**Hand-over after the visit to the regional plant protection service**

They want a battery multirotor drone that sprays crops from a 10 litre tank. Teams of two treat small, wet or steep fields where tractors cannot go. They buy by public tender, about 300 a year. Bids are scored on price and on how quickly a depot can repair a machine with hand tools and stocked spares, without cutting a lead.

What they need:
- Carry 10 kg of liquid and fly 10 minutes per load. The tank must empty within that flight.
- Cover a swath of at least 3 m from 2 m above the crop, follow the ground, and sense obstacles ahead and behind.
- Weigh at most 20 kg with batteries and an empty tank, so that two people can lift it.
- Measure at most 2.1 m across when ready to fly, because it starts from a trailer deck. Stowed, it must fit a 1.0 m circle in a van. Opening and stowing need no tools.
- If one drive stops, enough lift must remain to come down under power.
- Survive a 3 g landing with a full tank.
- Work outdoors in wet crop and spray mist, and be hosed down every evening.

What it must fit:
- Their stock of 6S lithium packs: 22.2 V, 16 Ah, 25 C, 172 × 80 × 72 mm, 2.05 kg. Some replacements are 180 mm long. Packs are changed in the field without tools.
- Their filling equipment, which takes a DIN 96 tank neck. The neck must be reachable from above with the machine standing.

Works cost should stay below about 5,000 euros without packs. Processes and suppliers are open.

## Design

## What the loads come to

Ten minutes in the air needs two of the service's packs. In series they give 44.4 V and 2 × 22.2 × 16 = 710 Wh. I budget 15.5 kg dry with packs. My piece-by-piece sum is 17.8 kg, so I size flight and landing for 27.8 kg full.

- Hover: 27.8 × 9.81 / 6 = 45 N per rotor, with six rotors.
- Full thrust: a drive of this size gives up to 117 N. The arms must carry that, though at the 5,600 rpm limit I expect only about 76 N.
- Landing at 3 g: 27.8 × 9.81 × 3 / 4 = 205 N per leg. Tank, liquid and packs, about 16 kg, press down with 470 N.

## How many rotors, and how large

| Option | Result |
|---|---|
| Four rotors | With one stopped, its opposite must idle. The two left stand in one line and cannot hold the machine level. |
| Eight rotors of equal total disc area | 506 mm propellers, 2.0 m across. It fits, but needs two more drives, controllers and folds, which works against the cost aim. |
| Six rotors, 28 inch | Less hover power, but 3 × 711 + 2 × 66 = 2.27 m across, over the limit. |
| **Six rotors, 23 inch** | 1,300 + 584 = 1,884 mm across, with 66 mm between neighbouring tips. |

## Getting 1.9 m into a van

Arms that fold down would swing the spray rods inward. A nozzle tip hangs 238 mm below the arm's axis, so from a fold at 380 mm it would reach 142 mm from the centre, inside the tank's 162 mm half-width. The arms therefore fold sideways, by 130 degrees about an upright pin. With the blades folded too, everything lies within a circle of about 850 mm.

At full thrust the fold carries 117 N × 0.27 m = 32 N m. The pin does not do this alone. Two aluminium halves overlap lengthwise, and a hand-turned sleeve on an M36 × 1.5 thread wedges them together on a cone. Seven turns free it. An O-ring drags on the sleeve against vibration, and friction washers keep a folded arm in place.

The arms are 30 × 27 mm carbon tube. The worst section is the cross-screw hole in the seat: 117 N × 0.445 m / 773 mm³ = 67 MPa nominal. The hole's edge can see three to five times that, depending on how the fibres lie; the maker's strength for this lay-up and a bending test must show that it holds.

## Drive and propeller

| Per rotor | Needed | Available |
|---|---|---|
| Hover torque | at most 14 A × 44.4 V / 435 rad/s = 1.43 N m at 4,150 rpm and 25.5 kg, so 1.56 N m at 27.8 kg | 1.6 N m rated; so close that the motor's heat in hover is to be tested |
| Torque at 5,600 rpm | at most 1.43 × (5,600 / 4,150)² = 2.6 N m | 3.5 N m peak |
| Current at full thrust | 58 A | 80 A controller |
| Shaft thrust | 117 N | lower 6900 bearing, about 0.6 kN along its axis, half its static rating |

The outrunner drives the propeller directly, without a reducer. At 5,600 rpm a 40 g blade pulls with 0.04 × 0.12 × 586² = 1,650 N. The root has 115 mm² beside its eye, so the mean stress is 14 MPa. I estimate 44 MPa at the eye's edge, still to be tested in wet nylon.

The controller sits in the pod under its motor, on a finned plate in the rotor's wash. One die-cast shell, used twice, makes the pod. That takes one die for 3,600 castings a year.

## Tank, packs and legs share the middle

Packs on top of the canopy would raise 4.1 kg and put their leads across the electronics. Instead the tank has a well 184 mm wide, open to the rear, and the packs slide out under the frame. A nose carries the filler neck 278 mm ahead of centre, clear of the canopy.

Four leaning legs give a 510 mm track and carry the tank through brackets. At a socket's mouth the leg sees 205 N × 0.119 m = 24.4 N m, or 24.4 N m / 283 mm³ = 86 MPa. If one skid takes the whole landing this doubles to 172 MPa, against a yield of about 275 MPa. Pillars above the sockets pass the moment into both frame plates.

## Materials and processes at 300 a year

| Pieces | Material | Process and what it asks |
|---|---|---|
| Frame plates | 6061, 1.9 mm | laser cut, flat |
| Deck, tray, sheet brackets | 5052, 1.9 mm | laser and brake, 2 mm inside radius |
| Arm seats, leg sockets | 6061 | milled |
| Fold halves, sleeve, stator carrier, bell | 6061 | turned, then milled |
| Propeller hub | 7075 | milled |
| Shaft; pins, bushes | stainless 420; 303 | turned; the shaft is ground |
| Pod shell | A380 | die cast, with draft |
| Blades, tees, rod mounts | PA6-GF30 | moulded, with even walls |
| Pillars, tank brackets, cooling plates | 6063 | extruded, cut and machined |
| Legs, skids, rods | 6061 tube | sawn and drilled |
| Tank | HDPE, 3 mm | rotomoulded; blind pockets for the inserts |
| Canopy | ASA, 2 mm | vacuum formed, 3 degrees of draft |
| Seals, gaskets | EPDM, FKM, foam | die or laser cut |

Carbon plates would be lighter, but the cost aim decides for aluminium. It also decides for rotomoulding over a blow mould. The tank's necks are spin-welded on, since a two-part mould opening along their axes cannot form the threads.

The main bought parts are the stators and magnets, bearings, controllers, avionics, radars, pump, nozzles, fittings and carbon tubes.

## Current and liquid

Hover with a full tank takes about 85 A at the budgeted 25.5 kg, and about 97 A at 27.8 kg. Full thrust takes 6 × 58 = 348 A for up to 10 s, within the packs' 16 × 25 = 400 A. A slow 200 A fuse lies in the link between the packs. The arms have no fuses, so that no climb can stop a rotor. The main leads run in pairs, so that their fields cancel at the compass.

Each arm's loom runs inside the tubes, with slack for the fold. Orange 10 mm hoses run under the arms and reduce to 6 mm before the rods. Nozzles hang under the side and rear arms, 1.3 m apart at the widest.

The terrain radar hangs under the tank's nose, with nothing within 40 degrees of its beam. Obstacle radars look ahead and behind.

## Keeping water out of the bay

The canopy presses foam onto the lower plate, and rubber seals close round the arm roots. Glands and split grommets pass the leads, foam bungs close the tubes, and a membrane plug lets the bay breathe.

## Assembly and depot repair

1. Fit the seats, standoffs, fuse, arming switch and board to the lower plate, and screw the main leads to the board.
2. Build each arm complete, push it into its seat and plug it in.
3. Add the cross screws, pillars, upper plate and leg sockets. Level the rotors, then tighten the seats.
4. Mount the avionics, legs and finished tank, then the skids and hoses.
5. Fit the canopy, propellers and packs.

With the canopy off, an arm comes out with its loom after one power plug, its signal lead and its seat screws. On a spraying arm the hose is also pulled from its push-in fitting. Pump, radar and flow meter leads pass the floor plug first, so no lead is cut.

Soldered to the distribution board, the main leads would have to be cut to change the board or a battery socket. Each therefore ends in a brass piece 8 mm thick, which passes the gland of its 8.5 mm lead and is held under the board by an M4 screw. The screws are reached through the avionics deck's rear window. The other two main leads are bolted to the fuse, and each battery socket is stocked with its leads on.

## Check against the brief

| Target | Verdict |
|---|---|
| 10 minutes | To be tested. Hover takes 97 A × 44.4 V = 4.3 kW full and 4.3 × (17.8 / 27.8)^1.5 = 2.2 kW empty, so 3.25 kW × 0.167 h = 543 Wh with even spraying, 76 % of the packs. That includes the 2.3 kg over budget. A fifth of the charge should stay in the packs, so only 0.8 × 710 − 543 = 25 Wh are left for wind, pump and avionics. If that is too little, the 2.3 kg must come off. |
| Tank empty in one flight | To be tested; 10 L at 2 L/min takes 5 minutes. That the tank holds 10 L is still to be measured in the model. |
| Swath 3 m | To be tested; I expect 3 to 5 m. |
| Ground following, obstacle sensing | Sensors fitted; to be tested. |
| 20 kg dry | Met by the piece sum, 17.8 kg. |
| 2.1 m open, 1.0 m stowed, no tools | Met: 1,884 mm and about 850 mm, opened by hand. |
| One drive stopped | To be tested. Four rotors should lift about 31 kg at 5,600 rpm, but each then needs 1.56 × 1.5 = 2.3 N m, above its rated 1.6 N m; how long the motors stand that must be worked out. Heading cannot be held: with alternating spins these four turn the machine only by tilting it, and the idling fifth pushes one way only. The flight controller must prove able to land it while it turns, or the rotor layout must change. |
| 3 g landing | Leg tube holds by calculation; the whole machine is to be tested. |
| Wet crop, spray mist, wash-down | To be tested. |
| Packs and DIN 96 neck | Sizes met. Packs up to 180 mm fit the 184 mm well; one strap and two plugs free them. The neck's mouth is 390 mm above the ground, with nothing over it. Open: the packs need QS12-S plugs, and the service must say which theirs have. |
| Repair without cutting leads | Met: arms, pump, radars and avionics unplug, and the main leads are screwed to the distribution board and bolted to the fuse. Repair times are still to be measured. |
| Cost | Not costed; quotes must show before the tender whether it stays below 5,000 euros. Aluminium plates, the shared pod die and the rotomoulded tank serve it. |

Besides the open points in the table, these weak spots remain. All three can hurt someone, and their tests must be passed before any flight:
- The battery plugs are the only hard isolation; the stop command is on the remote. A sealed arming switch under the frame's left front edge therefore holds all six rotors still while hands are near. Its circuit is open when it is off, so a broken lead holds them too. Twelve leads already fill the flight controller's sides, so the switch has a thirteenth socket at its front. The flight controller heeds the switch only while the machine stands, that is, once it has asked the rotors for less than half the empty machine's lift for 1 s. In that state it also stops them when the remote has been silent for 1 s. Both settings are to be tested, first with the propellers off.
- The avionics deck should resonate just above 100 Hz, and the rotors reach 93 Hz. If they meet, the flight controller can lose its level, so a knock test on the loaded deck must prove the gap, or the deck be stiffened. The model has no such stiffening yet.
- Full thrust is a matter of seconds: the fuse opens after about 25 s at 350 A. That would drop the machine, so the flight controller allows 10 s above 150 A in any 5 minutes and then holds the total to 150 A. This is three quarters of the fuse's rating, and above the 97 A × √1.5 = 119 A with which four rotors hold the full machine; long climbs get slower. The flight controller reckons the current from the thrust it asks for. That sum, and whether the fuse cools enough in 5 minutes, are to be tested on the bench.

design.py (build123d, millimetres) builds the pieces and their assembly, and ends with product, the parts list, where each made piece names the folder of its shop programs. Its other words: bodies: what moves as one, the first standing still; joins: how the copies of a body hold; joints: a tree, each at 0 in the pose drawn; stops: copies that meet at the end of a range; cables: drawn only; order: each copy with the way it comes from, and how far; show: about six seconds of the product at work; carries: the load of its use; yearly: how many are made in a year; spec: the ratings, loads, sizes and flows of such a product; drives: what moves each axis; tools: tool points with their payload; balances: it walks, flies, swims or balances. Part 1 of 4:

FILE: design.py
"""Six-rotor crop spraying drone with a 10 litre tank. +y is forward; arm 1 points along +x."""

import functools
import math

from build123d import *


# ---- Layout
ARM_COUNT = 6
ARM_Z = 425
ROTOR_R = 650
FOLD_R = 380
SPRAY_ARMS = (0, 3, 4, 5)
REAR_ARMS = (4, 5)
BLADE_HEADINGS = (40, 20, 0, 8, 0, 0)
M3_CLEAR, M4_CLEAR = 3.4, 4.5
LEAD_IN = 0.5
PUSH_FIT = 0.06  # interference of plugs and push-in fittings
SHEET, BEND_R = 1.9, 2
WALL = 2.5
TUBE_D, TUBE_BORE = 30, 27  # standard 30 mm arm tube
TUBE_SEAT, CLAMP_PLAY = 30.15, 0.02
WIRE_BORE = 25
LOOM_D, LOOM_ASIDE = 8, 6  # an arm's leads in one braided sleeve, which passes beside the dowels and the cross screw
LOOM_BUNG, BUNG_SLIT = (7, 28.4, 8), 0.5  # foam bungs, slit to go round the threaded loom, close the tubes
TUBE_DRAIN, INNER_DRAIN_R, OUTER_DRAIN_R = 3, 240, 510  # what gets in at the fold runs out under each tube
PIPE_D, PIPE_WALL = 19.05, 1.2  # 3/4 inch drawn tube: legs, skids and rods
PIPE_SEAT, BRACKET_BORE = 19.2, 19.3

# ---- Centre frame
SEAT_R, SEAT_L, SEAT_W, SEAT_H = 150, 60, 44.45, 38.1
SEAT_RING, SEAT_STOP, SEAT_SLIT, SEAT_THREAD = 10, 2, 1.6, 7
SEAT_WINDOWS, SEAT_CORNER = (27, 22), 6.5
SEAT_SCREW_Y = 18
SEAT_ENDS = (SEAT_RING / 2, SEAT_L - SEAT_RING / 2)
PLATE_T = 1.9
FLOOR_TOP = ARM_Z - SEAT_H / 2
FLOOR_Z = FLOOR_TOP - PLATE_T
ROOF_Z = ARM_Z + SEAT_H / 2
ROOF_TOP = ROOF_Z + PLATE_T
UPPER_APOTHEM, UPPER_LOBE = 170, (211, 47)
HEAD_HOLE = 7
HATCH = (192, 156, 30)
DECK, DECK_WINDOW, DECK_WINDOW_Y = (82, 216, 12), (48, 44, 8), 64
DECK_TOP = ROOF_TOP + SHEET
POST_AT, DECK_AT = (124, 44), (28, 100)
PILLAR_TUBE, PILLAR_WEB = 7.5, 1.4
STANDOFF_D, STANDOFF_THREAD, STANDOFF_EDGE = 6.35, 9, 0.3
GROMMET_AT, GROMMET_HOLE, GROMMET_WAYS_R, GROMMET_SLIT, SMALL_LEAD = (96, -34), 20, 4.6, 0.1, 4
GLAND_D, GLAND_THREAD, GLAND_HEX, GLAND_CAP, GLAND_NUT = 16, 8, (19, 3.5), (21.3, 25), (22, 5)  # M16 x 1.5
VENT_D, VENT_NUT, VENT_AT = 12, (15, 5), (0, 82)  # M12 x 1.5
BOARD_APOTHEM, BOARD_T, BOARD_AT, BOARD_GAP, BOARD_HOLE = 64, 2, (30, 17), 8, 3.2
BOARD_TOP = FLOOR_TOP + BOARD_GAP + BOARD_T
DECK_POST, DECK_POST_THREAD = (5.5, ROOF_TOP - BOARD_TOP), 10
LEAD_END = (8, 15, 9)  # diameter, length and thread depth of the main leads' screwed ends, which pass the glands
SWITCH_AT, SWITCH_D, SWITCH_BODY, SWITCH_BUSH, SWITCH_NUT = (-118, 106), 12, (17, 17, 18), 8, (15, 3)  # M12 x 1
MAIN_PAD_AT, MAIN_PAD_HOLE = (13.5, -54.5), M4_CLEAR  # plus and minus enter side by side, so that their fields cancel at the compass
AUX_HEADINGS = (30, 150)
XT60, XT30, QS12 = (17, 15.5, 8.2), (15.5, 10, 5.2), (32, 40, 20)
MAIN_LEAD, QS12_PITCH = 8.5, 20  # 6 AWG silicone wire
SIGNAL_PLUG, SOCKET_PITCH, SOCKET_DROP = (8, 9, 5), 11, 5  # a module's sockets lie in a row, this far under its top
ROUND_PLUG, ROUND_SOCKET = (8, 10), (5, 6.5)
XT60_PINS, XT30_PINS = (15.4, 7.2, 2.7), (14.1, 5, 1.9)  # from the mouth, pitch, hole
PLUG_GRIP = 0.6
MAIN_FUSE, FUSE_Y, FUSE_SCREW_X, FUSE_THREAD = (76, 26, 16), -84, 28, 8
TAPE = 2

# ---- Canopy, measured from its rim
RIM_GASKET_T, RIM_GASKET_GAP, RIM_MARGIN = 3, 2, 2  # the rim presses a foam gasket onto the lower plate
CANOPY_Z, CANOPY_WALL, CANOPY_EDGE, CANOPY_DRAFT = FLOOR_TOP + RIM_GASKET_GAP, 2, 6, 3
CANOPY_APOTHEM, CANOPY_H, CANOPY_BEVEL = 176, 75, (48, 142)
LOBE_R, LOBE_W = 218, 58
SIDE_LOBE_H, SLANT_LOBE_H, SLANT_LOBE_END = 82, 79, (56, 160)
SPINE_R, SPINE_W, SPINE_NOSE, SPINE_TOP, SPINE_H, SPINE_SHOULDER = 190, 132, 72, 84, 88, 44
SPINE_BROW = (62, 140)
CANOPY_HOLE, CANOPY_WASHER = 4, (3.2, 7, 0.5)  # the holes let the canopy grow in the sun
NOTCH_W, SEAL_T, SEAL_R, SEAL_SQUEEZE = 40, 8, 212, 0.7
POST_H = CANOPY_Z + CANOPY_H - CANOPY_WALL - ROOF_TOP

# ---- Obstacle radars on tail and nose, and the antenna under the tail
RADAR_Y, RADAR, RADAR_Z, RADAR_EARS, RADAR_EAR_T = -194, (62, 22, 53), 37.5, (69, 43), 3
RADAR_BRACKET, CLINCH_HOLE = (80, 54, 65), 4.2
ANTENNA, ANTENNA_Y, TAIL_SCREW_AT = (72, 46, 14), 27, (26, 36)

# ---- Terrain radar under the tank's chin, where nothing stands within 40 degrees of its beam
TERRAIN_RADAR, TERRAIN_Y, TERRAIN_SCREW_AT = (70, 50, 16), 29, (26, 32)
CHIN_BRACKET_Y, CHIN_BRACKET, CHIN_SCREW_AT = 196, (66, 42, 22, 4), (24, 14)

# ---- Folding joint, measured from its pin along the arm
FOLD_ANGLE = 130
PIN_Y, PIN_D, PIN_HEAD, PIN_PLAY = -19, 5, (7.938, 3), 0.03  # from 5/16 inch hexagon bar
PIN_THREAD, PIN_SHORT, PIN_TIP = 4, 1, 8  # the shank ends short of the lower ear's face, so that the nut draws the ears together
FRICTION_WASHER, PIN_SPRING = (5.1, 10, 0.5), (4.3, 9, 1.1)
KNUCKLE_R, EAR_Z, TONGUE_T, TONGUE_PLAY, LUG_FILLET = 5, 15, 12.8, 0.02, 8
SLOT_W = TONGUE_T + 2 * (FRICTION_WASHER[2] + TONGUE_PLAY)
DOWEL_D, DOWEL_L, STOP_DOWEL_L = 3, 35, 40  # pressed into the hinges; they pass the tubes in wider holes, which the epoxy fills
INNER_FACE, OUTER_FACE = 8.5, 9
SLOT_FLOOR = -KNUCKLE_R / math.tan(math.radians(180 - FOLD_ANGLE) / 2)
HINGE_D, SOCKET_D, LOCK_D, LOCK_PITCH, LOCK_TURNS = 38, 34, 36, 1.5, 7
INNER_START, INNER_COLLAR, INNER_DOWEL = -46, -16, -31
CONE_START, SLEEVE_AT, SCARF_END = 32, 34, 44  # the sleeve wedges the two halves together on this cone
OUTER_LUG, OUTER_SCARF, OUTER_STOP, OUTER_END = 20, 44.5, 54, 90
LOCK_THREAD = (50, 66)
LOCK_RING, LOCK_GROOVE, LOCK_GROOVE_D = (33, 1.5), (46, 48), 33.7  # an O-ring drags on the sleeve, so that vibration cannot turn it
SLEEVE_L, SLEEVE_PLAIN, SLEEVE_D, SLEEVE_PLAY = 34, 17, 41.5, 0.1
FLUTES, FLUTE_D, FLUTE_DEPTH, FLUTE_L = 14, 6.35, 0.9, 22
OUTER_DOWEL = SLEEVE_AT + SLEEVE_L + LOCK_PITCH * LOCK_TURNS + DOWEL_D / 2
SLEEVE_CONE, SLEEVE_RELIEF = 8, 3  # behind its cone the sleeve's bore runs on straight, past the end of the hinges' cone
GUIDE_D, GUIDE_L, GUIDE_WALL, GUIDE_DRAFT, GUIDE_LIP = 24.7, 21, 1.3, 0.6, 0.9
GUIDE_TAB, GUIDE_GAP = (TONGUE_T, 13.6, 1.2), 0.3
SHOE_R, SHOE_AT = 20, (-21.5, 16)  # the loom bends over it at a radius of three diameters

# ---- Motor pod, measured from the rotor's axis and the arm's
POD_R, POD_H, POD_HATCH, POD_SCREW_R, POD_BOSS = 38, 16, 52, 31.5, 8.6
POD_WALL, POD_DRAFT, POD_FILLET, POD_DRAIN_Y = 1.8, 3, 1, 31
CLAMP_END, CLAMP_STOP, CLAMP_R, CLAMP_GAP, CLAMP_EAR = -88, -36.5, 17.2, 0.4, 6.5
CLAMP_SCREW_AT = (-72, 21.5)
EAR_R, EAR_FLARE, EAR_FILLET = 4, 45, 2  # the clamp's ears widen towards the barrel and blend into it; their screws are tightened to 1 N m
PEG_X, PEG_D, PEG_HOLE = -58, 4, 4.1  # a peg in each half of a clamp clocks its tube
NOSE_X, NOSE_W, NOSE_H = 40, 41, 15
LENS, LENS_FLANGE, LENS_WALL, LENS_X = (31.6, 19.6, 11.3), (35, 23, 1.5), 1.6, 35.7
LAMP_T, LAMP_PAD = 1.2, (2.1, -5)
COOLER_D, COOLER_T, HEAT_PAD_T, ESC_D, ESC_H, ESC_SCREW_Y = 72, 1.9, 0.5, 50, 18, 18
FINS, FIN_PITCH, FIN_T, FIN_H, RIB_W, HEAD_SEAT = 11, 5.5, 1.2, 4.5, 6, 9.525
PHASE_PLUG, PHASE_PLUG_AT, LAMP_PLUG, LAMP_PLUG_AT, PLUG_DEPTH = (9, 16, 5), (0, -15.5), (4, 7, 4), (13, -15), 6

# ---- 6215 outrunner
BEARING, BEARING_SEAT, FLOATING_SEAT = (10, 22, 6), 21.99, 22.02  # 6900-2RS: the lower one locates in a K7 seat, the upper one slides in a G7 seat
PRELOAD_WASHER = (16, 21.8, 0.8)
CARRIER_D, CARRIER_FOOT, CARRIER_FLOOR, CARRIER_RIM, CARRIER_DISH = 74, 14, 18, 23, 55
CARRIER_NECK, CARRIER_WAIST, CARRIER_SLOT = 29, 19, 22  # four slots through the rim drain the dish and let cooling air in
PHASE_R, PHASE_HOLE, PHASE_LEAD, PHASE_GROMMET = 21, 5.5, 3.5, (5.7, 6.5)  # 14 AWG silicone wire; the grommets stand above the dish's floor
PHASE_HEADINGS = (-25, 0, 25)
STATOR_D, STATOR_BORE, STATOR_Z, STATOR_H, STATOR_SLOTS = 62, 26, 25, 15, 24
STATOR_TOP = STATOR_Z + STATOR_H
CAN_D, CAN_BORE, CAN_Z, CAN_TOP, MAGNET_BORE, MAGNETS = 70, 67, 24, 42, 62.8, 28
COIL_R, COIL_RISE = (18, 28), 1.5
BELL_RIM, BELL_TOP, BELL_FLAT, BELL_BOSS, BELL_RECESS = 43.5, 47, 48, 13, 63
VENTS, VENT_R, VENT_W, VENT_ARC = 6, 25, 8, 30
SHAFT_PRESS, SHAFT_HEAD, SHAFT_END, SHAFT_THREAD = 10.03, (14, 3), 14.2, 13
BEARING_SPACER = (10.1, 13, STATOR_TOP - CARRIER_FOOT - 2 * BEARING[2])

# ---- 23 x 8.8 inch folding propeller
HUB_SCREW_R, HUB_SCREW_ANGLE = 15, 65
HUB_T, HUB_W, HUB_BLOCK, HUB_CORNER, HUB_PLATE_T, HUB_PLATE_EYE = 6.5, 22, (21, 36), 3, 2.28, 8
PIVOT_R, PIVOT_D, ROOT_W, ROOT_T, ROOT_L = 25, 10, 26, 8, 21
ROOT_WEB, ROOT_BOSS, ROOT_RIM = 4.2, 3, 3.4  # the eye is cored between a boss and a rim, to the wall that moulds sound
SHIM_D, SLIP_T, THRUST_T, SPRING_GAP = 20, 1, 1.5, 0.7
PIVOT_HOLE, ROOT_PLAY, BUSH_BORE, BUSH_EDGE = 4.2, 0.2, 4.1, 0.2
BUSH_L = SLIP_T + ROOT_T + THRUST_T + SPRING_GAP  # the screw clamps the bush between hub and plate; a disc spring holds the root flat with 245 N, and it swings on the bush
HUB_H = HUB_T + BUSH_L
HUB_TOP = BELL_TOP + HUB_H + HUB_PLATE_T
BLADE_Z = BELL_TOP + HUB_T + SLIP_T + ROOT_T / 2
# from the pivot, chord, twist, thickness, sweep, rise
BLADE_ROWS = [(14, 24, 0, 4, 0, 0), (23, 25, 1, 4.6, 0, 0), (34, 30, 10, 4.7, 0, -0.5), (52, 41, 20, 4.5, -1, -1.5),
              (76, 50, 19.5, 4, -2, -2), (115, 48, 14.5, 3.5, -2, -1), (165, 41, 10.5, 2.8, -1, 1), (215, 32, 8.5, 2.2, -1, 3),
              (247, 24, 7.5, 1.8, -2, 4.5), (260, 18, 7, 1.5, -3.5, 5.5), (267, 10, 7, 1.3, -6, 6)]
BLADE_NOSE, BLADE_TAIL, SHANK_EDGE, SHANK_L = 0.6, 0.8, 3, 50  # the edges thin down along the shank
BLADE_SWELL = ((0, 0), (0.025, 0.36), (0.1, 0.7), (0.33, 1), (0.65, 0.7), (1, 0))  # share of the chord from the nose, share of the thickness
_corner = (PIVOT_R - HUB_BLOCK[0] / 2 + HUB_CORNER, HUB_BLOCK[1] / 2 - HUB_CORNER)
BLADE_SWING = round(180 - math.degrees(math.atan2(_corner[1], _corner[0]) + math.asin((ROOT_W / 2 + HUB_CORNER) / math.hypot(*_corner))), 1)

# ---- Drop rods, measured from the cooling plate
MOUNT_D, MOUNT_BORE, MOUNT_L, MOUNT_T, MOUNT_BOLT = 24.4, 19.3, 26, 4, 17
MOUNT_FOOT, MOUNT_SCREW_AT = (37, 31), (14, 2 * FIN_PITCH)
ROD_L, ROD_SLOT, ROD_SCREW, EDGING_T = 150, (55, 38, 10), 138, 1
VALVE_DROP, NOZZLE_D, NOZZLE_L, CAP_L = 11, 16, 32, 24
TIE_DROP, TIE_T, TIE_W, REDUCER_D, REDUCER_L = 23, 1.2, 4.8, 16, 39
INNER_TIE_R, HOSE_TIE_R, REDUCER_R = 305, 484, 540

# ---- Landing gear, measured down the leg from the lower plate
LEG_LEAN, SKID_X, SKID_Z, SKID_L = 19, 255, 16, 474
LEG_Y = 72
LEG_X = SKID_X - (FLOOR_Z - SKID_Z) * math.tan(math.radians(LEG_LEAN))
LEG_REACH = (FLOOR_Z - SKID_Z) / math.cos(math.radians(LEG_LEAN))
LEG_START, LEG_BOLT = 14, 32
LEG_L = round(LEG_REACH - LEG_START - PIPE_D / 2 - 0.2, 1)
FOOT, FOOT_SCREWS, SOCKET_W, SOCKET_BARREL, SOCKET_NECK, SOCKET_L = (-24, 27, 7), ((-19, 22), 7), 25, 24.4, 19, 44
TEE_R, TEE_L, TEE_H, TEE_GAP, TEE_WEB, TEE_SCREW_AT = 12.5, 50, 42, 0.3, 3.5, (18, 18)
FOAM_L, FOAM_GRIP, PLUG_FLANGE = 138, 1.2, 3

# ---- Tank, measured from its bottom
TANK_Z, TANK_WALL, TANK_EDGE, TANK_H = 106, 3, 10, 176
TANK_X, TANK_SUMP_X, TANK_BAND = 162, 65, (42, 86)
TANK_TOP_X = TANK_X - (TANK_H - TANK_BAND[1]) * math.tan(math.radians(LEG_LEAN))
TANK_REAR, TANK_FRONT, TANK_RIDGE = (95, 155, 134), (30, 110), 66
WELL_X, WELL_Y, WELL_Z, NICHE = 92, 69, 140, (30, 105, 64)
CHANNEL_W, CHANNEL_DEPTH, CHANNEL_END = 30, 5, 52  # the strap's way under the tray
CHIN_ANGLE, CHIN_AT, NOSE_Y = 22, (90, 112), 344
NOSE_SIDE, NOSE_BACK = ((86, 150), (68, 260)), ((81, 150), (222, 268))
FILLER_AT, OUTLET_AT = (0, 278, 248), (0, -4, 0)
# The two necks are spin-welded on, because a two-part mould that opens along their axes can't form their threads
NECK_FLANGE, NECK_LUG, NECK_LUGS = (5, 3), (3.5, 4, 2), 4
FILLER_D, FILLER_L, FILLER_MOUTH, FILLER_HOLE, FILLER_PITCH = 96, 36, 82, 80, 6  # DIN 96 wide neck
OUTLET_D, OUTLET_L, OUTLET_MOUTH, OUTLET_HOLE, OUTLET_PITCH = 33.25, 20, 20, 24, 2.309  # G1 pipe thread
FILLER_SKIRT, OUTLET_SKIRT, CAP_WALL, GASKET_GRIP = 31, 15, 3, 0.5
FILLER_GASKET_T, FILLER_GAP, OUTLET_GASKET_T, OUTLET_GAP = 3, 2.1, 2, 1.7  # each gasket free and squeezed; the filler's is foam, which a hand can squeeze
STRAINER_FLANGE, OUTLET_GASKET_BORE = 23, 24  # the flange is the stop that sets the gasket's squeeze
BREATHER_D, BREATHER_BOSS, SPOUT_D, SPOUT_L = 12, 3, 10, 20
INSERT_KNURL, INSERT_L, INSERT_MELT, INSERT_HEAD = 6.4, 8.2, 0.4, (8, 1)  # headed heat-set inserts; each is drawn at its pocket's size, since the knurl melts into the wall
POCKET_D, POCKET_L, POCKET_EDGE = INSERT_KNURL - INSERT_MELT, INSERT_L + 2, 2  # blind pockets, over which the tank's wall closes unbroken
HANGER_HOLE, BRACKET_HOLE, TANK_WASHER = 5.5, 4.8, (4.3, 12, 1)  # the holes take up the tank's uneven shrinkage, and their rims still bear all round on the inserts' heads
SPARE_UPPER, SPARE_LOWER = ((37, 60), 127), (106, 47)
BRACKET_DROP, BRACKET_L, BRACKET_SCREW_Y, BRACKET_T, BRACKET_EAR, BRACKET_SLIT = 143, 27, 17.5, 3, (17, 22, 4.5), 1.6
BRACKET_REACH = (SKID_X - (TANK_Z + TANK_BAND[1] - SKID_Z) * math.tan(math.radians(LEG_LEAN)) - TANK_X) * math.cos(math.radians(LEG_LEAN))
Y_AT, Y_T, Y_PITCH, Y_L = (-118, 64), 18, 18, 52

# ---- Batteries and tray
PACK, PACK_Y, PACK_LEAD_Z = (172, 80, 72), -33, 54  # the well takes packs up to 180 long
TRAY_W, TRAY_REAR, TRAY_FRONT, TRAY_TAB, TRAY_SCREW_X, TRAY_SCREW_Y = 172, -136, 62, (22, -146, 8), 78, (-124, 55)
PAD, PAD_X = (14, 156, 2), (-78, 0, 78)
TRAY_TOP = TANK_Z + WELL_Z + SHEET
PACK_Z = TRAY_TOP + PAD[2]
STRAP_W, STRAP_T = 25, 2
MAIN_PLUG_DROP = 79

# ---- Pump
PUMP_BRACKET_Y, PUMP_BRACKET, PUMP_BRACKET_CORNER = -102, (50, 64, 47.5), 5
PUMP_TANK_SCREWS, PUMP_SCREWS = (17, (26, 54)), (10, (17.5, 39.5))
ISOLATOR, ISOLATOR_STUD = (15, 8), 10
PUMP_HEAD, PUMP_MOTOR_D, PUMP_PORT, PUMP_PORT_X = (68, 52, 20), 47, 10, 24
PORT_SEAT = (PUMP_PORT - PUSH_FIT) / 2
PUMP_LEVELS = (-33, 14, 34, 78)
PUMP_AT = (0, PUMP_BRACKET_Y - SHEET - ISOLATOR[1] - PUMP_HEAD[1] / 2, 87)
HOSE_DEPTH, SMALL_HOSE_DEPTH = 18, 16  # how far 10 mm and 6 mm tube goes into a push-in fitting, past its collet and O-ring
STEM_GAP, FILTER_L, METER_L, FITTING_L, TEE_NECK = 1, 89, 29, 26, 10
METER_X = PUMP_PORT_X + STEM_GAP

BASE = (Align.CENTER, Align.CENTER, Align.MIN)
HANG = (Align.CENTER, Align.CENTER, Align.MAX)
SIDES = (1, -1)
ALONG_X, ALONG_Y, FLIP = Rot(0, 90, 0), Rot(-90, 0, 0), Rot(180, 0, 0)


def corners(x, y):
    return [(x, y), (-x, y), (-x, -y), (x, -y)]


def polar(radius, heading):
    return radius * math.cos(math.radians(heading)), radius * math.sin(math.radians(heading))


# ---- Places
ARMS = [Rot(0, 0, 360 / ARM_COUNT * k) * Pos(0, 0, ARM_Z) for k in range(ARM_COUNT)]
FOLDS = [arm * Pos(FOLD_R, 0, 0) for arm in ARMS]
PODS = [arm * Pos(ROTOR_R, 0, 0) for arm in ARMS]
ROTORS = [pod * Rot(0, 0, BLADE_HEADINGS[k] - 360 / ARM_COUNT * k) for k, pod in enumerate(PODS)]
PIVOTS = [[rotor * Rot(0, 0, turn) * Pos(PIVOT_R, 0, 0) for turn in (0, 180)] for rotor in ROTORS]
COOLERS = [pod * Pos(0, 0, -POD_H - COOLER_T) for pod in PODS]
CONTROLLERS = [pod * Pos(0, 0, HEAT_PAD_T - POD_H) for pod in PODS]
RODS = [COOLERS[k] * Pos(0, 0, -FIN_H) for k in SPRAY_ARMS]
NOZZLES = [rod * Pos(0, 0, -MOUNT_T - ROD_L) for rod in RODS]
LEG_TOPS = [Pos(side * LEG_X, y, FLOOR_Z) * Rot(0, 0, 90 - 90 * side) for side in SIDES for y in (-LEG_Y, LEG_Y)]
LEGS = [top * Rot(0, -LEG_LEAN, 0) for top in LEG_TOPS]
TEES = [leg * Pos(0, 0, -LEG_REACH) * Rot(0, 0, turn) * Location(Plane.YZ) for leg in LEGS for turn in (0, 180)]
MAIN_PLUGS = [leg * Pos((PIPE_D + QS12[2]) / 2, 0, -MAIN_PLUG_DROP) * ALONG_X for leg in LEGS[::2]]
TANK = Pos(0, 0, TANK_Z)
FILLER = Pos(FILLER_AT)
OUTLET = Pos(OUTLET_AT) * FLIP
FILLER_CAP = TANK * FILLER * Pos(0, 0, FILLER_L + FILLER_GAP)
OUTLET_CAP = TANK * OUTLET * Pos(0, 0, OUTLET_L + OUTLET_GAP)
PUMP = Pos(PUMP_AT)
PUMP_HANGER = Pos(0, PUMP_BRACKET_Y, TANK_Z)
TAIL = Pos(0, RADAR_Y, FLOOR_Z)
NOSE = Rot(0, 0, 180) * TAIL
CHIN = TANK * Pos(0, CHIN_BRACKET_Y, CHIN_AT[1] + (CHIN_BRACKET_Y - CHIN_AT[0]) * math.tan(math.radians(CHIN_ANGLE)))
CHIN_SLOPE = Rot(CHIN_ANGLE, 0, 0)
FUSE = Pos(0, FUSE_Y, FLOOR_Z)
ARM_SOCKETS = [Rot(0, 0, 360 / ARM_COUNT * k) * Pos(BOARD_APOTHEM, 0, BOARD_TOP + XT60[2] / 2) for k in range(ARM_COUNT)]
AUX_SOCKETS = [Rot(0, 0, heading) * Pos(BOARD_APOTHEM, 0, BOARD_TOP + XT30[2] / 2) for heading in AUX_HEADINGS]
Y_FITTINGS = [Pos(side * TANK_X, Y_AT[0], TANK_Z + Y_AT[1]) * Rot(0, 0, 90 - 90 * side) for side in SIDES]
PACKS = Pos(0, PACK_Y, PACK_Z)
ELBOW = OUTLET_CAP * Pos(0, 0, CAP_WALL + SPOUT_L - HOSE_DEPTH + FITTING_L)
TEE = PUMP * Pos(METER_X + METER_L + STEM_GAP + TEE_NECK, 0, 0)
SEATS = [arm * Pos(SEAT_R, 0, 0) for arm in ARMS]
LAMPS = [pod * Pos(LENS_X, 0, 0) * Location(Plane.YZ) for pod in PODS]
BEARINGS = [pod * Pos(0, 0, z) for pod in PODS for z in (CARRIER_FOOT, STATOR_TOP - BEARING[2])]
TIES = [ARMS[k] * Pos(r, 0, 0) for k in SPRAY_ARMS for r in (HOSE_TIE_R, REDUCER_R)] + [ARMS[k] * Pos(INNER_TIE_R, 0, 0) for k in REAR_ARMS]
SEAT_SCREWS = [(x, side * SEAT_SCREW_Y) for side in SIDES for x in SEAT_ENDS]
POD_SCREWS = [polar(POD_SCREW_R, 45 + 90 * k) for k in range(4)]
HUB_SCREWS = corners(*polar(HUB_SCREW_R, HUB_SCREW_ANGLE))
SOCKET_SCREWS = [(x, side * FOOT_SCREWS[1]) for x in FOOT_SCREWS[0] for side in SIDES]
STANDOFFS = corners(*POST_AT) + corners(*DECK_AT)
FUSE_SCREWS = [(side * FUSE_SCREW_X, 0) for side in SIDES]
GROMMETS = [(side * GROMMET_AT[0], GROMMET_AT[1]) for side in SIDES]
GROMMET_WAYS = [polar(GROMMET_WAYS_R, 90 + 120 * k) for k in range(3)]
GLANDS = [(side * MAIN_PAD_AT[0], MAIN_PAD_AT[1]) for side in SIDES]
LEG_SCREWS = [tuple((top * Pos(at)).position)[:2] for top in LEG_TOPS for at in SOCKET_SCREWS]
ESC_SCREWS = [(0, side * ESC_SCREW_Y) for side in SIDES]
POD_DRAINS = [(0, side * POD_DRAIN_Y) for side in SIDES]
DECK_SCREWS = corners(*DECK_AT) + corners(*BOARD_AT)
GUIDES = [Pos(OUTER_FACE - 2 * GUIDE_TAB[2] - GUIDE_GAP, 0, 0) * Rot(0, -90, 0), Pos(OUTER_FACE, 0, 0) * ALONG_X]
TERRAIN_SOCKET = Pos(-TERRAIN_RADAR[0] / 2, TERRAIN_Y, -SOCKET_DROP) * Rot(0, 0, 180)
MOUNT_SCREWS = corners(*MOUNT_SCREW_AT)
RADAR_SCREWS = [(x, RADAR_Z + z) for x, z in corners(RADAR_EARS[0] / 2, RADAR_EARS[1] / 2)]
TAIL_SCREWS = [(side * TAIL_SCREW_AT[0], TAIL_SCREW_AT[1]) for side in SIDES]
TERRAIN_SCREWS = [(side * TERRAIN_SCREW_AT[0], TERRAIN_SCREW_AT[1]) for side in SIDES]
CHIN_SCREWS = [CHIN_SLOPE * Pos(side * CHIN_SCREW_AT[0], -CHIN_SCREW_AT[1], 0) for side in SIDES]
TRAY_SCREWS = [(side * TRAY_SCREW_X, y) for side in SIDES for y in TRAY_SCREW_Y]
HANGER_SCREWS = [(side * PUMP_TANK_SCREWS[0], y) for side in SIDES for y in PUMP_TANK_SCREWS[1]]
ISOLATORS = [(side * PUMP_SCREWS[0], -z) for side in SIDES for z in PUMP_SCREWS[1]]
# name: size, place of the underside, and the leads that plug into its right and its left side, from the rear, and into its front
MODULES = {"Flight controller": ((46, 73, 18), (0, 0, DECK_TOP + TAPE), ("flow meter", "arm 6", "arm 1", "5 V", "arm 2", "receiver"), ("hub", "pump", "arm 5", "arm 4", "radio", "arm 3"), ("arming switch",)),
           "Satellite receiver": ((54, 54, 15), (0, 138, ROOF_TOP + TAPE), (), ()),
           "Bus hub": ((50, 40, 12), (0, -134, ROOF_TOP + TAPE), ("tail radar", "nose radar", "12 V"), ("controller",)),
           "Power module": ((34, 54, 15), (122, 0, ROOF_TOP + TAPE), (), ("hub", "5 V", "radio")),
           "Radio": ((44, 66, 22), (-122, 0, ROOF_TOP + TAPE), ("antenna", "12 V", "controller"), ())}


def module_sockets(name):
    """The mouth of each lead's socket on a module, with x pointing out."""
    (length, width, height), _, *rows = MODULES[name]
    front = {lead: Pos(0, width / 2, height - SOCKET_DROP) * Rot(0, 0, 90) for row in rows[2:] for lead in row}
    return {lead: Pos(side * length / 2, SOCKET_PITCH * (i - (len(row) - 1) / 2), height - SOCKET_DROP) * Rot(0, 0, 90 - 90 * side) for side, row in zip(SIDES, rows) for i, lead in enumerate(row)} | front


SIGNAL_SOCKETS = {(name, lead): Pos(MODULES[name][1]) * place for name in MODULES for lead, place in module_sockets(name).items()}
ANTENNA_SOCKET = SIGNAL_SOCKETS.pop(("Radio", "antenna"))
RADAR_SOCKET = CHIN * Pos(0, 0, -SHEET) * TERRAIN_SOCKET


def on_rear_wall(x, z, low, high):
    """A place on the tank's rear wall between the points (depth, height) low and high, with z pointing out."""
    depth = low[0] + (high[0] - low[0]) * (z - low[1]) / (high[1] - low[1])
    return Location(Plane((x, -depth, z), x_dir=(1, 0, 0), z_dir=(0, low[1] - high[1], low[0] - high[0])))


BRACKET_INSERTS = [leg * Pos(-BRACKET_REACH, side * BRACKET_SCREW_Y, -BRACKET_DROP) * ALONG_X for leg in LEGS for side in SIDES]
TRAY_INSERTS = [TANK * Pos(x, y, WELL_Z) for x, y in TRAY_SCREWS]
PUMP_INSERTS = [TANK * Pos(x, PUMP_BRACKET_Y + y, 0) * FLIP for x, y in HANGER_SCREWS]
Y_INSERTS = [place * ALONG_X for place in Y_FITTINGS]
CHIN_INSERTS = [CHIN * place * FLIP for place in CHIN_SCREWS]
SPARE_INSERTS = [TANK * on_rear_wall(side * x, SPARE_UPPER[1], (TANK_REAR[1], TANK_RIDGE), (TANK_REAR[2], TANK_H)) for side in SIDES for x in SPARE_UPPER[0]]
SPARE_INSERTS += [TANK * on_rear_wall(side * SPARE_LOWER[0], SPARE_LOWER[1], (TANK_REAR[0], 0), (TANK_REAR[1], TANK_RIDGE)) for side in SIDES]
INSERTS = BRACKET_INSERTS + TRAY_INSERTS + PUMP_INSERTS + Y_INSERTS + CHIN_INSERTS + SPARE_INSERTS


# ---- Modelling aids
def half_section(*points):
    """Half the section of a round piece: (radius, z) to revolve about Z, or (x, radius) about X."""
    with BuildSketch(Plane.XZ) as section:
        Polygon(*points, align=None)
    return section.sketch


def holes(places, d, depth):
    """Holes that go down from each place."""
    with Locations(*places):
        Cylinder(d / 2, depth, align=HANG, mode=Mode.SUBTRACT)


def peg(x, tip):
    with Locations((x, 0, tip)):
        Cone(PEG_D / 2 - 0.1, PEG_D / 2, WALL, align=BASE)


def taper(height, angle):
    return height * math.tan(math.radians(angle))


def slope(heading, low, high):
    """The plane through the points (distance, height) low and high that faces along heading."""
    return (*polar(low[0], heading), low[1]), (*polar(high[1] - low[1], heading), low[0] - high[0])


def level(z, facing=1):
    return (0, 0, z), (0, 0, facing)


def faceted(planes, radius, inset):
    """The convex body behind the planes (point, outward normal), with round edges, shrunk by inset."""
    with BuildPart() as body:
        Box(900, 900, 900)
        for point, normal in planes:
            normal = Vector(normal).normalized()
            split(bisect_by=Plane(Vector(point) - normal * inset, z_dir=normal), keep=Keep.BOTTOM)
        fillet(body.edges(), radius - inset)
    return body.part


def drafted_block(x0, x1, width, height, draft=1):
    with BuildPart() as block:
        with BuildSketch(), Locations(((x0 + x1) / 2, 0)):
            Rectangle(x1 - x0, width)
        extrude(amount=height, taper=draft)
    return block.part


def bent_strip(along, rise):
    """The YZ section of a sheet that runs along +y under z = 0 and is bent up (rise > 0) or down at y = 0."""
    way, top = math.copysign(1, rise), 0 if rise > 0 else -SHEET
    with BuildSketch(Plane.YZ) as section:
        Polygon((along, top), (0, top), (0, rise), (-SHEET, rise), (-SHEET, top - way * SHEET), (along, top - way * SHEET), align=None)
        fillet(section.vertices().sort_by_distance((0, top, 0))[0], BEND_R)
        fillet(section.vertices().sort_by_distance((-SHEET, top - way * SHEET, 0))[0], BEND_R + SHEET)
    return section.sketch


# ---- Centre frame
def rim_outline(margin):
    """The canopy's rim, grown by margin."""
    with BuildSketch() as outline:
        RegularPolygon(CANOPY_APOTHEM + margin, ARM_COUNT, major_radius=False)
        with Locations(*[Rot(0, 0, 360 / ARM_COUNT * k) for k in range(ARM_COUNT // 2)]):
            RectangleRounded(2 * (LOBE_R + margin), LOBE_W + 2 * margin, CANOPY_EDGE + margin)
        with BuildSketch() as spine:
            end, nose, flank = SPINE_R + margin, SPINE_NOSE / 2 + taper(margin, 15), SPINE_W / 2 + margin
            half = [(flank, end - taper(flank - nose, 30)), (nose, end), (-nose, end), (-flank, end - taper(flank - nose, 30))]
            Polygon(*half, *[(-x, -y) for x, y in half], align=None)
            fillet(spine.vertices(), CANOPY_EDGE + margin)
    return outline.sketch


def frame_holes(cross_screw_hole):
    """The holes that both plates have."""
    with BuildSketch() as pattern:
        with PolarLocations(SEAT_R, ARM_COUNT):
            with Locations(*SEAT_SCREWS):
                Circle(M3_CLEAR / 2)
            with Locations((SEAT_ENDS[1], 0)):
                Circle(cross_screw_hole / 2)
        with Locations(*STANDOFFS):
            Circle(M3_CLEAR / 2)
        with Locations(*LEG_SCREWS):
            Circle(M4_CLEAR / 2)
    return pattern.sketch


def make_lower_plate():
    """The floor of the sealed bay: a screw, gland, grommet, vent plug or switch closes each hole."""
    brackets = [(x, side * (RADAR_Y + y)) for x, y in TAIL_SCREWS for side in SIDES]
    with BuildPart() as plate:
        extrude(rim_outline(RIM_MARGIN), PLATE_T)
        extrude(frame_holes(M3_CLEAR), PLATE_T, mode=Mode.SUBTRACT)
        holes([(*at, PLATE_T) for at in corners(*BOARD_AT) + brackets + [(x, FUSE_Y + y) for x, y in FUSE_SCREWS]], M3_CLEAR, PLATE_T)
        holes([(*at, PLATE_T) for at in GROMMETS], GROMMET_HOLE, PLATE_T)
        holes([(*at, PLATE_T) for at in GLANDS], GLAND_D + 0.3, PLATE_T)
        holes([(*VENT_AT, PLATE_T)], VENT_D + 0.3, PLATE_T)
        holes([(*SWITCH_AT, PLATE_T)], SWITCH_D + 0.3, PLATE_T)
    return plate.part


def make_upper_plate():
    with BuildPart() as plate:
        with BuildSketch() as outline:
            RegularPolygon(UPPER_APOTHEM, ARM_COUNT, major_radius=False)
            with PolarLocations(0, ARM_COUNT):
                Rectangle(*UPPER_LOBE, align=(Align.MIN, Align.CENTER))
            fillet(outline.vertices(), 4)
            RectangleRounded(*HATCH, mode=Mode.SUBTRACT)
            with Locations(*[Rot(0, 0, 360 / ARM_COUNT * k) * Pos(SEAT_R + SEAT_L / 2, 0) for k in range(ARM_COUNT)]):
                RectangleRounded(SEAT_L - 2 * SEAT_RING, SEAT_WINDOWS[0], SEAT_CORNER, mode=Mode.SUBTRACT)
        extrude(amount=PLATE_T)
        extrude(frame_holes(HEAD_HOLE), PLATE_T, mode=Mode.SUBTRACT)
    return plate.part


def pillar_section():
    (inner, outer), half = FOOT_SCREWS
    with BuildSketch() as section:
        with Locations(*SOCKET_SCREWS):
            Circle(PILLAR_TUBE / 2)
        with Locations((inner, 0), (outer, 0)):
            Rectangle(PILLAR_WEB, 2 * half)
        with Locations(((inner + outer) / 2, 0)):
            Rectangle(outer - inner, PILLAR_WEB)
        with Locations(*SOCKET_SCREWS):
            Circle(M4_CLEAR / 2, mode=Mode.SUBTRACT)
    return section.sketch


def make_leg_pillar():
    """Stands over a leg's socket, so that the leg's moment goes into both plates as push and pull."""
    with BuildPart() as pillar:
        extrude(pillar_section(), SEAT_H)
    return pillar.part


def rim_gasket(heading):
    """The stretch of the canopy's gasket between the root seals on each side of heading."""
    with BuildPart() as strip:
        with BuildSketch():
            add(rim_outline(RIM_MARGIN))
            add(rim_outline(-CANOPY_WALL - RIM_MARGIN), mode=Mode.SUBTRACT)
        extrude(amount=RIM_GASKET_T)
        for side in SIDES:
            across = Vector(polar(1, heading + side * (180 / ARM_COUNT - 90)))
            split(bisect_by=Plane(across * SEAL_ARCH[0], z_dir=across))
    return strip.part


def make_flank_gasket():
    return rim_gasket(30)


def make_nose_gasket():
    return rim_gasket(90)


def make_loom_bung():
    bore, outside, thickness = LOOM_BUNG
    with BuildPart() as bung:
        with BuildSketch():
            Circle(outside / 2)
            with Locations((0, -LOOM_ASIDE)):
                Circle(bore / 2, mode=Mode.SUBTRACT)
                Rectangle(BUNG_SLIT, outside, align=(Align.CENTER, Align.MAX), mode=Mode.SUBTRACT)
        extrude(amount=thickness)
    return bung.part


def deck_openings():
    with BuildSketch() as openings:
        with Locations(*DECK_SCREWS):
            Circle(M3_CLEAR / 2)
        with GridLocations(0, 2 * DECK_WINDOW_Y, 1, 2):
            RectangleRounded(*DECK_WINDOW)
    return openings.sketch


def make_avionics_deck():
    """A channel over the hatch, on four standoffs at its ends and four posts round the flight controller. Its first mode should lie just above 100 Hz, which a knock test must prove; the rotors turn at 93 Hz at most."""
    width, length, flange = DECK
    with BuildPart() as deck:
        with BuildSketch(Plane.XZ):
            for inset, mode in ((0, Mode.ADD), (SHEET, Mode.SUBTRACT)):
                with Locations((0, flange)):
                    RectangleRounded(width - 2 * inset, 2 * (flange - inset), BEND_R + SHEET - inset, mode=mode)
            Rectangle(width, flange, align=(Align.CENTER, Align.MIN), mode=Mode.INTERSECT)
        extrude(amount=length / 2, both=True)
        extrude(deck_openings(), SHEET, mode=Mode.SUBTRACT)
    return deck.part


def make_standoff():
    with BuildPart() as standoff:
        Cylinder(STANDOFF_D / 2, SEAT_H, align=BASE)
        chamfer(standoff.edges().filter_by(GeomType.CIRCLE), STANDOFF_EDGE)
        holes([Pos(0, 0, SEAT_H), FLIP], 3, STANDOFF_THREAD)
    return standoff.part


def seat_window(plane, width):
    with BuildSketch(plane) as window, Locations((SEAT_L / 2, 0)):
        RectangleRounded(SEAT_L - 2 * SEAT_RING, width, SEAT_CORNER)
    return window.sketch


def make_arm_seat():
    with BuildPart() as seat:
        Box(SEAT_L, SEAT_W, SEAT_H, align=(Align.MIN, Align.CENTER, Align.CENTER))
        r = TUBE_SEAT / 2
        revolve(half_section((0, 0), (0, WIRE_BORE / 2), (SEAT_STOP, WIRE_BORE / 2), (SEAT_STOP, r), (SEAT_L - LEAD_IN, r), (SEAT_L, r + LEAD_IN), (SEAT_L, 0)), Axis.X, mode=Mode.SUBTRACT)
        for plane, width in zip((Plane.XY, Plane.XZ), SEAT_WINDOWS):
            extrude(seat_window(plane, width), SEAT_W, both=True, mode=Mode.SUBTRACT)
        with Locations((SEAT_L / 2, SEAT_W / 2, 0)):
            Box(SEAT_L, SEAT_W / 2, SEAT_SLIT, mode=Mode.SUBTRACT)
        top, bottom = Pos(0, 0, SEAT_H / 2), Pos(0, 0, -SEAT_H / 2)
        through = SEAT_SCREWS[:2] + [(SEAT_ENDS[1], 0)]
        holes([top * Pos(at) for at in through], M3_CLEAR, SEAT_H / 2)
        holes([bottom * Pos(at) * FLIP for at in through], 3, SEAT_H / 2)
        holes([face for at in SEAT_SCREWS[2:] for face in (top * Pos(at), bottom * Pos(at) * FLIP)], 3, SEAT_THREAD)
    return seat.part


def arch(radius, drop):
    with BuildSketch() as outline:
        Circle(radius)
        Rectangle(2 * radius, drop, align=(Align.CENTER, Align.MAX))
        split(bisect_by=Plane.XZ.offset(drop), keep=Keep.BOTTOM)
    return outline.sketch


SEAL_ARCH, SEAL_HOLE = (NOTCH_W / 2 + SEAL_SQUEEZE, SEAT_H / 2 + SEAL_SQUEEZE), TUBE_D - 2 * SEAL_SQUEEZE


def make_root_seal():
    with BuildPart() as seal:
        extrude(arch(*SEAL_ARCH), SEAL_T)
        holes([(0, 0, SEAL_T)], SEAL_HOLE, SEAL_T)
    return seal.part


def make_distribution_board():
    with BuildPart() as board:
        with BuildSketch():
            RegularPolygon(BOARD_APOTHEM, 12, major_radius=False, rotation=15)
            with Locations(*corners(*BOARD_AT)):
                Circle(BOARD_HOLE / 2, mode=Mode.SUBTRACT)
            with Locations(*[(side * MAIN_PAD_AT[0], MAIN_PAD_AT[1]) for side in SIDES]):
                Circle(MAIN_PAD_HOLE / 2, mode=Mode.SUBTRACT)
            for headings, (back, pitch, hole) in ((range(0, 360, 360 // ARM_COUNT), XT60_PINS), (AUX_HEADINGS, XT30_PINS)):
                with Locations(*[Rot(0, 0, heading) * Pos(BOARD_APOTHEM - back, side * pitch / 2) for heading in headings for side in SIDES]):
                    Circle(hole / 2, mode=Mode.SUBTRACT)
        extrude(amount=BOARD_T)
    return board.part


@functools.cache
def canopy_body(inset):
    """The canopy as a solid that runs on below its rim: a six-sided crown, three bars over the arms, and the spine."""
    def wall(heading, distance):
        return slope(heading, (distance, 0), (distance - taper(100, CANOPY_DRAFT), 100))

    def bevel(heading, distance, start, end):
        return slope(heading, (distance - taper(start, CANOPY_DRAFT), start), end)

    def bar(heading, height):
        return [wall(heading + turn, LOBE_W / 2 if turn % 180 else LOBE_R) for turn in (0, 90, 180, 270)] + [level(height)]

    flanks = range(30, 390, 60)
    crown = [wall(h, CANOPY_APOTHEM) for h in flanks] + [bevel(h, CANOPY_APOTHEM, CANOPY_BEVEL[0], (CANOPY_BEVEL[1], CANOPY_H)) for h in flanks] + [level(CANOPY_H)]
    slants = [bar(h, SLANT_LOBE_H) + [bevel(h + turn, LOBE_R, SLANT_LOBE_END[0], (SLANT_LOBE_END[1], SLANT_LOBE_H)) for turn in (0, 180)] for h in (60, 120)]
    spine = [wall(h, SPINE_R) for h in (90, 270)] + [bevel(h, SPINE_R, SPINE_BROW[0], (SPINE_BROW[1], SPINE_H)) for h in (90, 270)] + [level(SPINE_H)]
    spine += [wall(h, SPINE_W / 2) for h in (0, 180)] + [bevel(h, SPINE_W / 2, SPINE_SHOULDER, (SPINE_TOP / 2, SPINE_H)) for h in (0, 180)]
    spine += [wall(h, Vector(SPINE_NOSE / 2, SPINE_R).dot(Vector(polar(1, 60)))) for h in (60, 120, 240, 300)]
    with BuildPart() as body:
        for planes in (crown, bar(0, SIDE_LOBE_H), *slants, spine):
            add(faceted(planes + [level(-30, -1)], CANOPY_EDGE, inset))
    return body.part


def make_canopy():
    with BuildPart() as canopy:
        add(canopy_body(0))
        add(canopy_body(CANOPY_WALL), mode=Mode.SUBTRACT)
        split(bisect_by=Plane.XY)
        for k in range(ARM_COUNT):
            notch = Rot(0, 0, 360 / ARM_COUNT * k) * Pos(SEAL_R - 2, 0, ARM_Z - CANOPY_Z) * Location(Plane.YZ)
            extrude(notch * arch(NOTCH_W / 2, ARM_Z - CANOPY_Z), 2 * SEAL_T, mode=Mode.SUBTRACT)
        holes([(*at, CANOPY_H) for at in corners(*POST_AT)], CANOPY_HOLE, 2 * CANOPY_WALL)
    return canopy.part


def radar_bracket_face():
    with BuildSketch() as face:
        with Locations((0, -SHEET)):
            Rectangle(RADAR_BRACKET[0], RADAR_BRACKET[2] + SHEET, align=(Align.CENTER, Align.MIN))
        fillet(face.vertices().group_by(Axis.Y)[-1], 4)
        with Locations(*[(side * RADAR_BRACKET[0] / 2, RADAR_Z) for side in SIDES]):
            RectangleRounded(RADAR_BRACKET[0] - RADAR[0] + 2, RADAR_EARS[1] - 10, 4, mode=Mode.SUBTRACT)
        with Locations((0, RADAR_Z)):
            RectangleRounded(40, 30, 5, mode=Mode.SUBTRACT)
    return face.sketch


def make_radar_bracket():
    with BuildPart() as bracket:
        extrude(bent_strip(RADAR_BRACKET[1], RADAR_BRACKET[2]), RADAR_BRACKET[0] / 2, both=True)
        extrude(Plane.XZ * radar_bracket_face(), RADAR_BRACKET[1], both=True, mode=Mode.INTERSECT)
        holes(TAIL_SCREWS, M3_CLEAR, SHEET)
        holes([Pos(x, 0, z) * ALONG_Y for x, z in RADAR_SCREWS], CLINCH_HOLE, SHEET)
    return bracket.part


def make_chin_bracket():
    """One flange lies on the tank's chin, and the other holds the terrain radar level."""
    width, reach, flange, corner = CHIN_BRACKET
    heel, inner = polar(-flange, CHIN_ANGLE), (taper(SHEET, CHIN_ANGLE / 2), -SHEET)
    with BuildPart() as bracket:
        with BuildSketch(Plane.YZ) as section:
            Polygon((reach, 0), (0, 0), heel, Vector(heel) + Vector(polar(SHEET, CHIN_ANGLE - 90)), inner, (reach, -SHEET), align=None)
            fillet(section.vertices().sort_by_distance((0, 0, 0))[0], BEND_R + SHEET)
            fillet(section.vertices().sort_by_distance((*inner, 0))[0], BEND_R)
        extrude(amount=width / 2, both=True)
        ends = bracket.edges().filter_by(GeomType.LINE).filter_by(lambda edge: abs(edge.length - SHEET) < 0.01)
        fillet(ends, corner)
        holes(TERRAIN_SCREWS, M3_CLEAR, SHEET)
        holes(CHIN_SCREWS, HANGER_HOLE, SHEET)
    return bracket.part


# ---- Folding joint
def socket_mouth(end, stop):
    """A tube's seat as (x, radius), from the mouth to the wire bore."""
    r = TUBE_SEAT / 2
    inward = math.copysign(LEAD_IN, stop - end)
    return [(end, r + LEAD_IN), (end + inward, r), (stop, r), (stop, WIRE_BORE / 2 + LEAD_IN), (stop + inward, WIRE_BORE / 2)]


def lug_outline(half_height):
    """The barrel and the lug that carries the pin, seen along the arm."""
    with BuildSketch(Plane.YZ) as outline:
        Circle(HINGE_D / 2)
        Rectangle(KNUCKLE_R - PIN_Y, 2 * half_height, align=(Align.MAX, Align.CENTER))
        fillet([v for v in outline.vertices() if PIN_Y < v.X < 0], LUG_FILLET)
    return outline.sketch


def cone_radius(x):
    return (HINGE_D - (HINGE_D - LOCK_D) * (x - CONE_START) / (SCARF_END - CONE_START)) / 2


INNER_OUTSIDE = [(INNER_START, SOCKET_D / 2 - LEAD_IN), (INNER_START + LEAD_IN, SOCKET_D / 2), (INNER_COLLAR, SOCKET_D / 2), (INNER_COLLAR, HINGE_D / 2),
                 (CONE_START, HINGE_D / 2), (SCARF_END - 1, cone_radius(SCARF_END - 1)), (SCARF_END, LOCK_D / 2 - 1)]
INNER_MOUTH = [(SCARF_END - LEAD_IN, WIRE_BORE / 2), (SCARF_END, WIRE_BORE / 2 + LEAD_IN)]

OUTER_OUTSIDE = [(OUTER_FACE, HINGE_D / 2), (CONE_START, HINGE_D / 2), (SCARF_END, LOCK_D / 2), (LOCK_THREAD[1] - 1, LOCK_D / 2),
                 (LOCK_THREAD[1], SOCKET_D / 2), (OUTER_END - LEAD_IN, SOCKET_D / 2), (OUTER_END, SOCKET_D / 2 - LEAD_IN)]


def make_inner_hinge():
    with BuildPart() as hinge:
        revolve(half_section((INNER_START, 0), *INNER_OUTSIDE, (SCARF_END, 0)), Axis.X)
        extrude(Pos(INNER_COLLAR, 0, 0) * lug_outline(EAR_Z), INNER_FACE - INNER_COLLAR)
        revolve(half_section((INNER_START, 0), *socket_mouth(INNER_START, INNER_COLLAR), *INNER_MOUTH, (SCARF_END, 0)), Axis.X, mode=Mode.SUBTRACT)
        # The outer hinge fills one half, and its tongue the slot, whose floor is the stop of the folded arm.
        for start, width in ((INNER_FACE, 2 * HINGE_D), (SLOT_FLOOR, SLOT_W)):
            with Locations((start, 0, 0)):
                Box(2 * SCARF_END, HINGE_D, width, align=(Align.MIN, Align.MAX, Align.CENTER), mode=Mode.SUBTRACT)
        fillet(hinge.edges().filter_by(Axis.Z).group_by(Axis.Y)[0].group_by(Axis.X)[-1], KNUCKLE_R)
        holes([(0, PIN_Y, HINGE_D / 2)], PIN_D, HINGE_D)
        holes([(INNER_DOWEL, 0, SOCKET_D / 2)], DOWEL_D, SOCKET_D)
    return hinge.part


def make_outer_hinge():
    with BuildPart() as hinge:
        revolve(half_section((OUTER_FACE, 0), *OUTER_OUTSIDE, (OUTER_END, 0)), Axis.X)
        revolve(half_section(*[(x, d / 2) for x, d in zip(sorted(LOCK_GROOVE * 2), (HINGE_D, LOCK_GROOVE_D, LOCK_GROOVE_D, HINGE_D))]), Axis.X, mode=Mode.SUBTRACT)
        extrude(Pos(OUTER_FACE, 0, 0) * lug_outline(TONGUE_T / 2), OUTER_LUG - OUTER_FACE)
        revolve(half_section((OUTER_END, 0), *socket_mouth(OUTER_END, OUTER_STOP), (OUTER_FACE, WIRE_BORE / 2), (OUTER_FACE, 0)), Axis.X, mode=Mode.SUBTRACT)
        with BuildSketch(), Locations((0, PIN_Y)):  # the tongue
            Circle(KNUCKLE_R)
            Rectangle(OUTER_FACE, 2 * KNUCKLE_R, align=(Align.MIN, Align.CENTER))
        extrude(amount=TONGUE_T / 2, both=True)
        Box(OUTER_SCARF, HINGE_D, HINGE_D + 1, align=(Align.MIN, Align.MIN, Align.CENTER), mode=Mode.SUBTRACT)
        holes([(0, PIN_Y, TONGUE_T / 2)], PIN_D, TONGUE_T)
        holes([(OUTER_DOWEL, 0, SOCKET_D / 2)], DOWEL_D, SOCKET_D)
    return hinge.part


def guide_shoe(inset):
    """The curved floor of a guide, shrunk by inset. Behind its crest it runs on with draft."""
    with BuildPart() as shoe:
        with BuildSketch(Plane.YZ), Locations(Pos(SHOE_AT) * Rot(0, 0, 90 - GUIDE_DRAFT)):
            Circle(SHOE_R - inset)
            Rectangle(GUIDE_L, 2 * (SHOE_R - inset), align=(Align.MIN, Align.CENTER))
        extrude(amount=GUIDE_D, both=True)
    return shoe.part


def guide_bore():
    """The loom's way through a guide: it opens in a round lip, and passes the arm's plug over the shoe."""
    r = GUIDE_D / 2 - GUIDE_WALL
    with BuildPart() as bore:
        with BuildSketch(Plane.XZ) as section:
            Polygon((0, -GUIDE_LIP), (GUIDE_D, -GUIDE_LIP), (GUIDE_D, 0), (r, 0), (r - taper(GUIDE_L, GUIDE_DRAFT), GUIDE_L), (0, GUIDE_L), align=None)
            fillet(section.vertices().sort_by_distance((r, 0, 0))[0], GUIDE_LIP)
        revolve()
        add(guide_shoe(0), mode=Mode.SUBTRACT)
    return bore.part


def make_loom_guide():
    """One is bonded into each half of a fold, mouth to mouth, with its tab at the tongue. They keep the loom off the metal's edges and out of the closing faces,
    and the inner one shuts the window that the tongue's slot leaves in the bore."""
    r, draft = GUIDE_D / 2, taper(GUIDE_L, GUIDE_DRAFT)
    with BuildPart() as core:  # the shoe is hollow from behind
        Cone(r - GUIDE_WALL - 2 * draft, r - GUIDE_WALL - draft, GUIDE_L, align=BASE)
        add(guide_shoe(GUIDE_WALL), mode=Mode.INTERSECT)
        split(bisect_by=Plane.XY.offset(1.5 * GUIDE_WALL))
    with BuildPart() as guide:
        Box(*GUIDE_TAB, align=(Align.CENTER, Align.MAX, Align.MAX))
        add(guide_shoe(0), mode=Mode.INTERSECT)
        Cone(r, r - draft, GUIDE_L, align=BASE)
        add([guide_bore(), core.part], mode=Mode.SUBTRACT)
    return guide.part


PIN_SHOULDER, PIN_END = PIN_SHORT - 2 * EAR_Z, -2 * EAR_Z - PIN_TIP
PIN_OUTSIDE = [(PIN_THREAD / 2 - LEAD_IN, PIN_END), (PIN_THREAD / 2, PIN_END + LEAD_IN), (PIN_THREAD / 2, PIN_SHOULDER - LEAD_IN), ((PIN_D - PIN_PLAY) / 2, PIN_SHOULDER), ((PIN_D - PIN_PLAY) / 2, 0)]


def make_hinge_pin():
    with BuildPart() as pin:
        revolve(half_section((0, PIN_END), *PIN_OUTSIDE, (0, 0)))
        with BuildSketch():
            RegularPolygon(PIN_HEAD[0] / 2, 6, major_radius=False)
        extrude(amount=PIN_HEAD[1])
    return pin.part


SLEEVE_BORE = [(cone_radius(SLEEVE_AT), 0), *[(cone_radius(SLEEVE_AT + SLEEVE_CONE), z) for z in (SLEEVE_CONE, SLEEVE_CONE + SLEEVE_RELIEF)],
               *[((LOCK_D + SLEEVE_PLAY) / 2, z) for z in (SLEEVE_CONE + SLEEVE_RELIEF + LEAD_IN, SLEEVE_PLAIN)]]
FLUTE_AT = [polar((SLEEVE_D + FLUTE_D) / 2 - FLUTE_DEPTH, 360 / FLUTES * k) for k in range(FLUTES)]


def make_lock_sleeve():
    with BuildPart() as sleeve:
        Cylinder(SLEEVE_D / 2, SLEEVE_L, align=BASE)
        chamfer(sleeve.edges().filter_by(GeomType.CIRCLE), LEAD_IN)
        revolve(half_section((0, 0), *SLEEVE_BORE, (LOCK_D / 2, SLEEVE_PLAIN), (LOCK_D / 2, SLEEVE_L), (0, SLEEVE_L)), mode=Mode.SUBTRACT)
        holes([(*at, SLEEVE_L) for at in FLUTE_AT], FLUTE_D, FLUTE_L)
    return sleeve.part


# ---- Motor pod
def pod_body():
    """The outside of one shell."""
    with BuildPart() as body:
        Cone(POD_R, POD_R - taper(POD_H, 2), POD_H, align=BASE)
        add(drafted_block(POD_R / 2, NOSE_X, NOSE_W, NOSE_H, 3))
        revolve(half_section((CLAMP_END, 0), (CLAMP_END, CLAMP_R), (-POD_SCREW_R, CLAMP_R), (-POD_SCREW_R, 0)), Axis.X)
        tip = CLAMP_SCREW_AT[1] + EAR_R / math.sin(math.radians(EAR_FLARE))
        with BuildSketch() as ears, Locations((CLAMP_SCREW_AT[0], 0)):
            Polygon((0, -tip), (taper(tip, EAR_FLARE), 0), (0, tip), (-taper(tip, EAR_FLARE), 0), align=None)
            fillet(ears.vertices(), EAR_R)
        extrude(amount=CLAMP_GAP + CLAMP_EAR, taper=POD_DRAFT)
        add(drafted_block(CLAMP_END, 2 * POD_R, 4 * POD_R, 2 * POD_H, 3.5), mode=Mode.INTERSECT)
        beside_ears = body.edges().filter_by_position(Axis.X, CLAMP_END + EAR_R, -POD_R - EAR_R).filter_by_position(Axis.Z, CLAMP_GAP, CLAMP_R / 2)
        fillet([edge for edge in beside_ears if abs(math.hypot((edge @ 0.5).Y, (edge @ 0.5).Z) - CLAMP_R) < 0.01], EAR_FILLET)
        with Locations((0, 0, POD_H)):
            Cone(CARRIER_D / 2 + 0.2, CARRIER_D / 2 + 0.4, 3, align=BASE, mode=Mode.SUBTRACT)
    return body.part
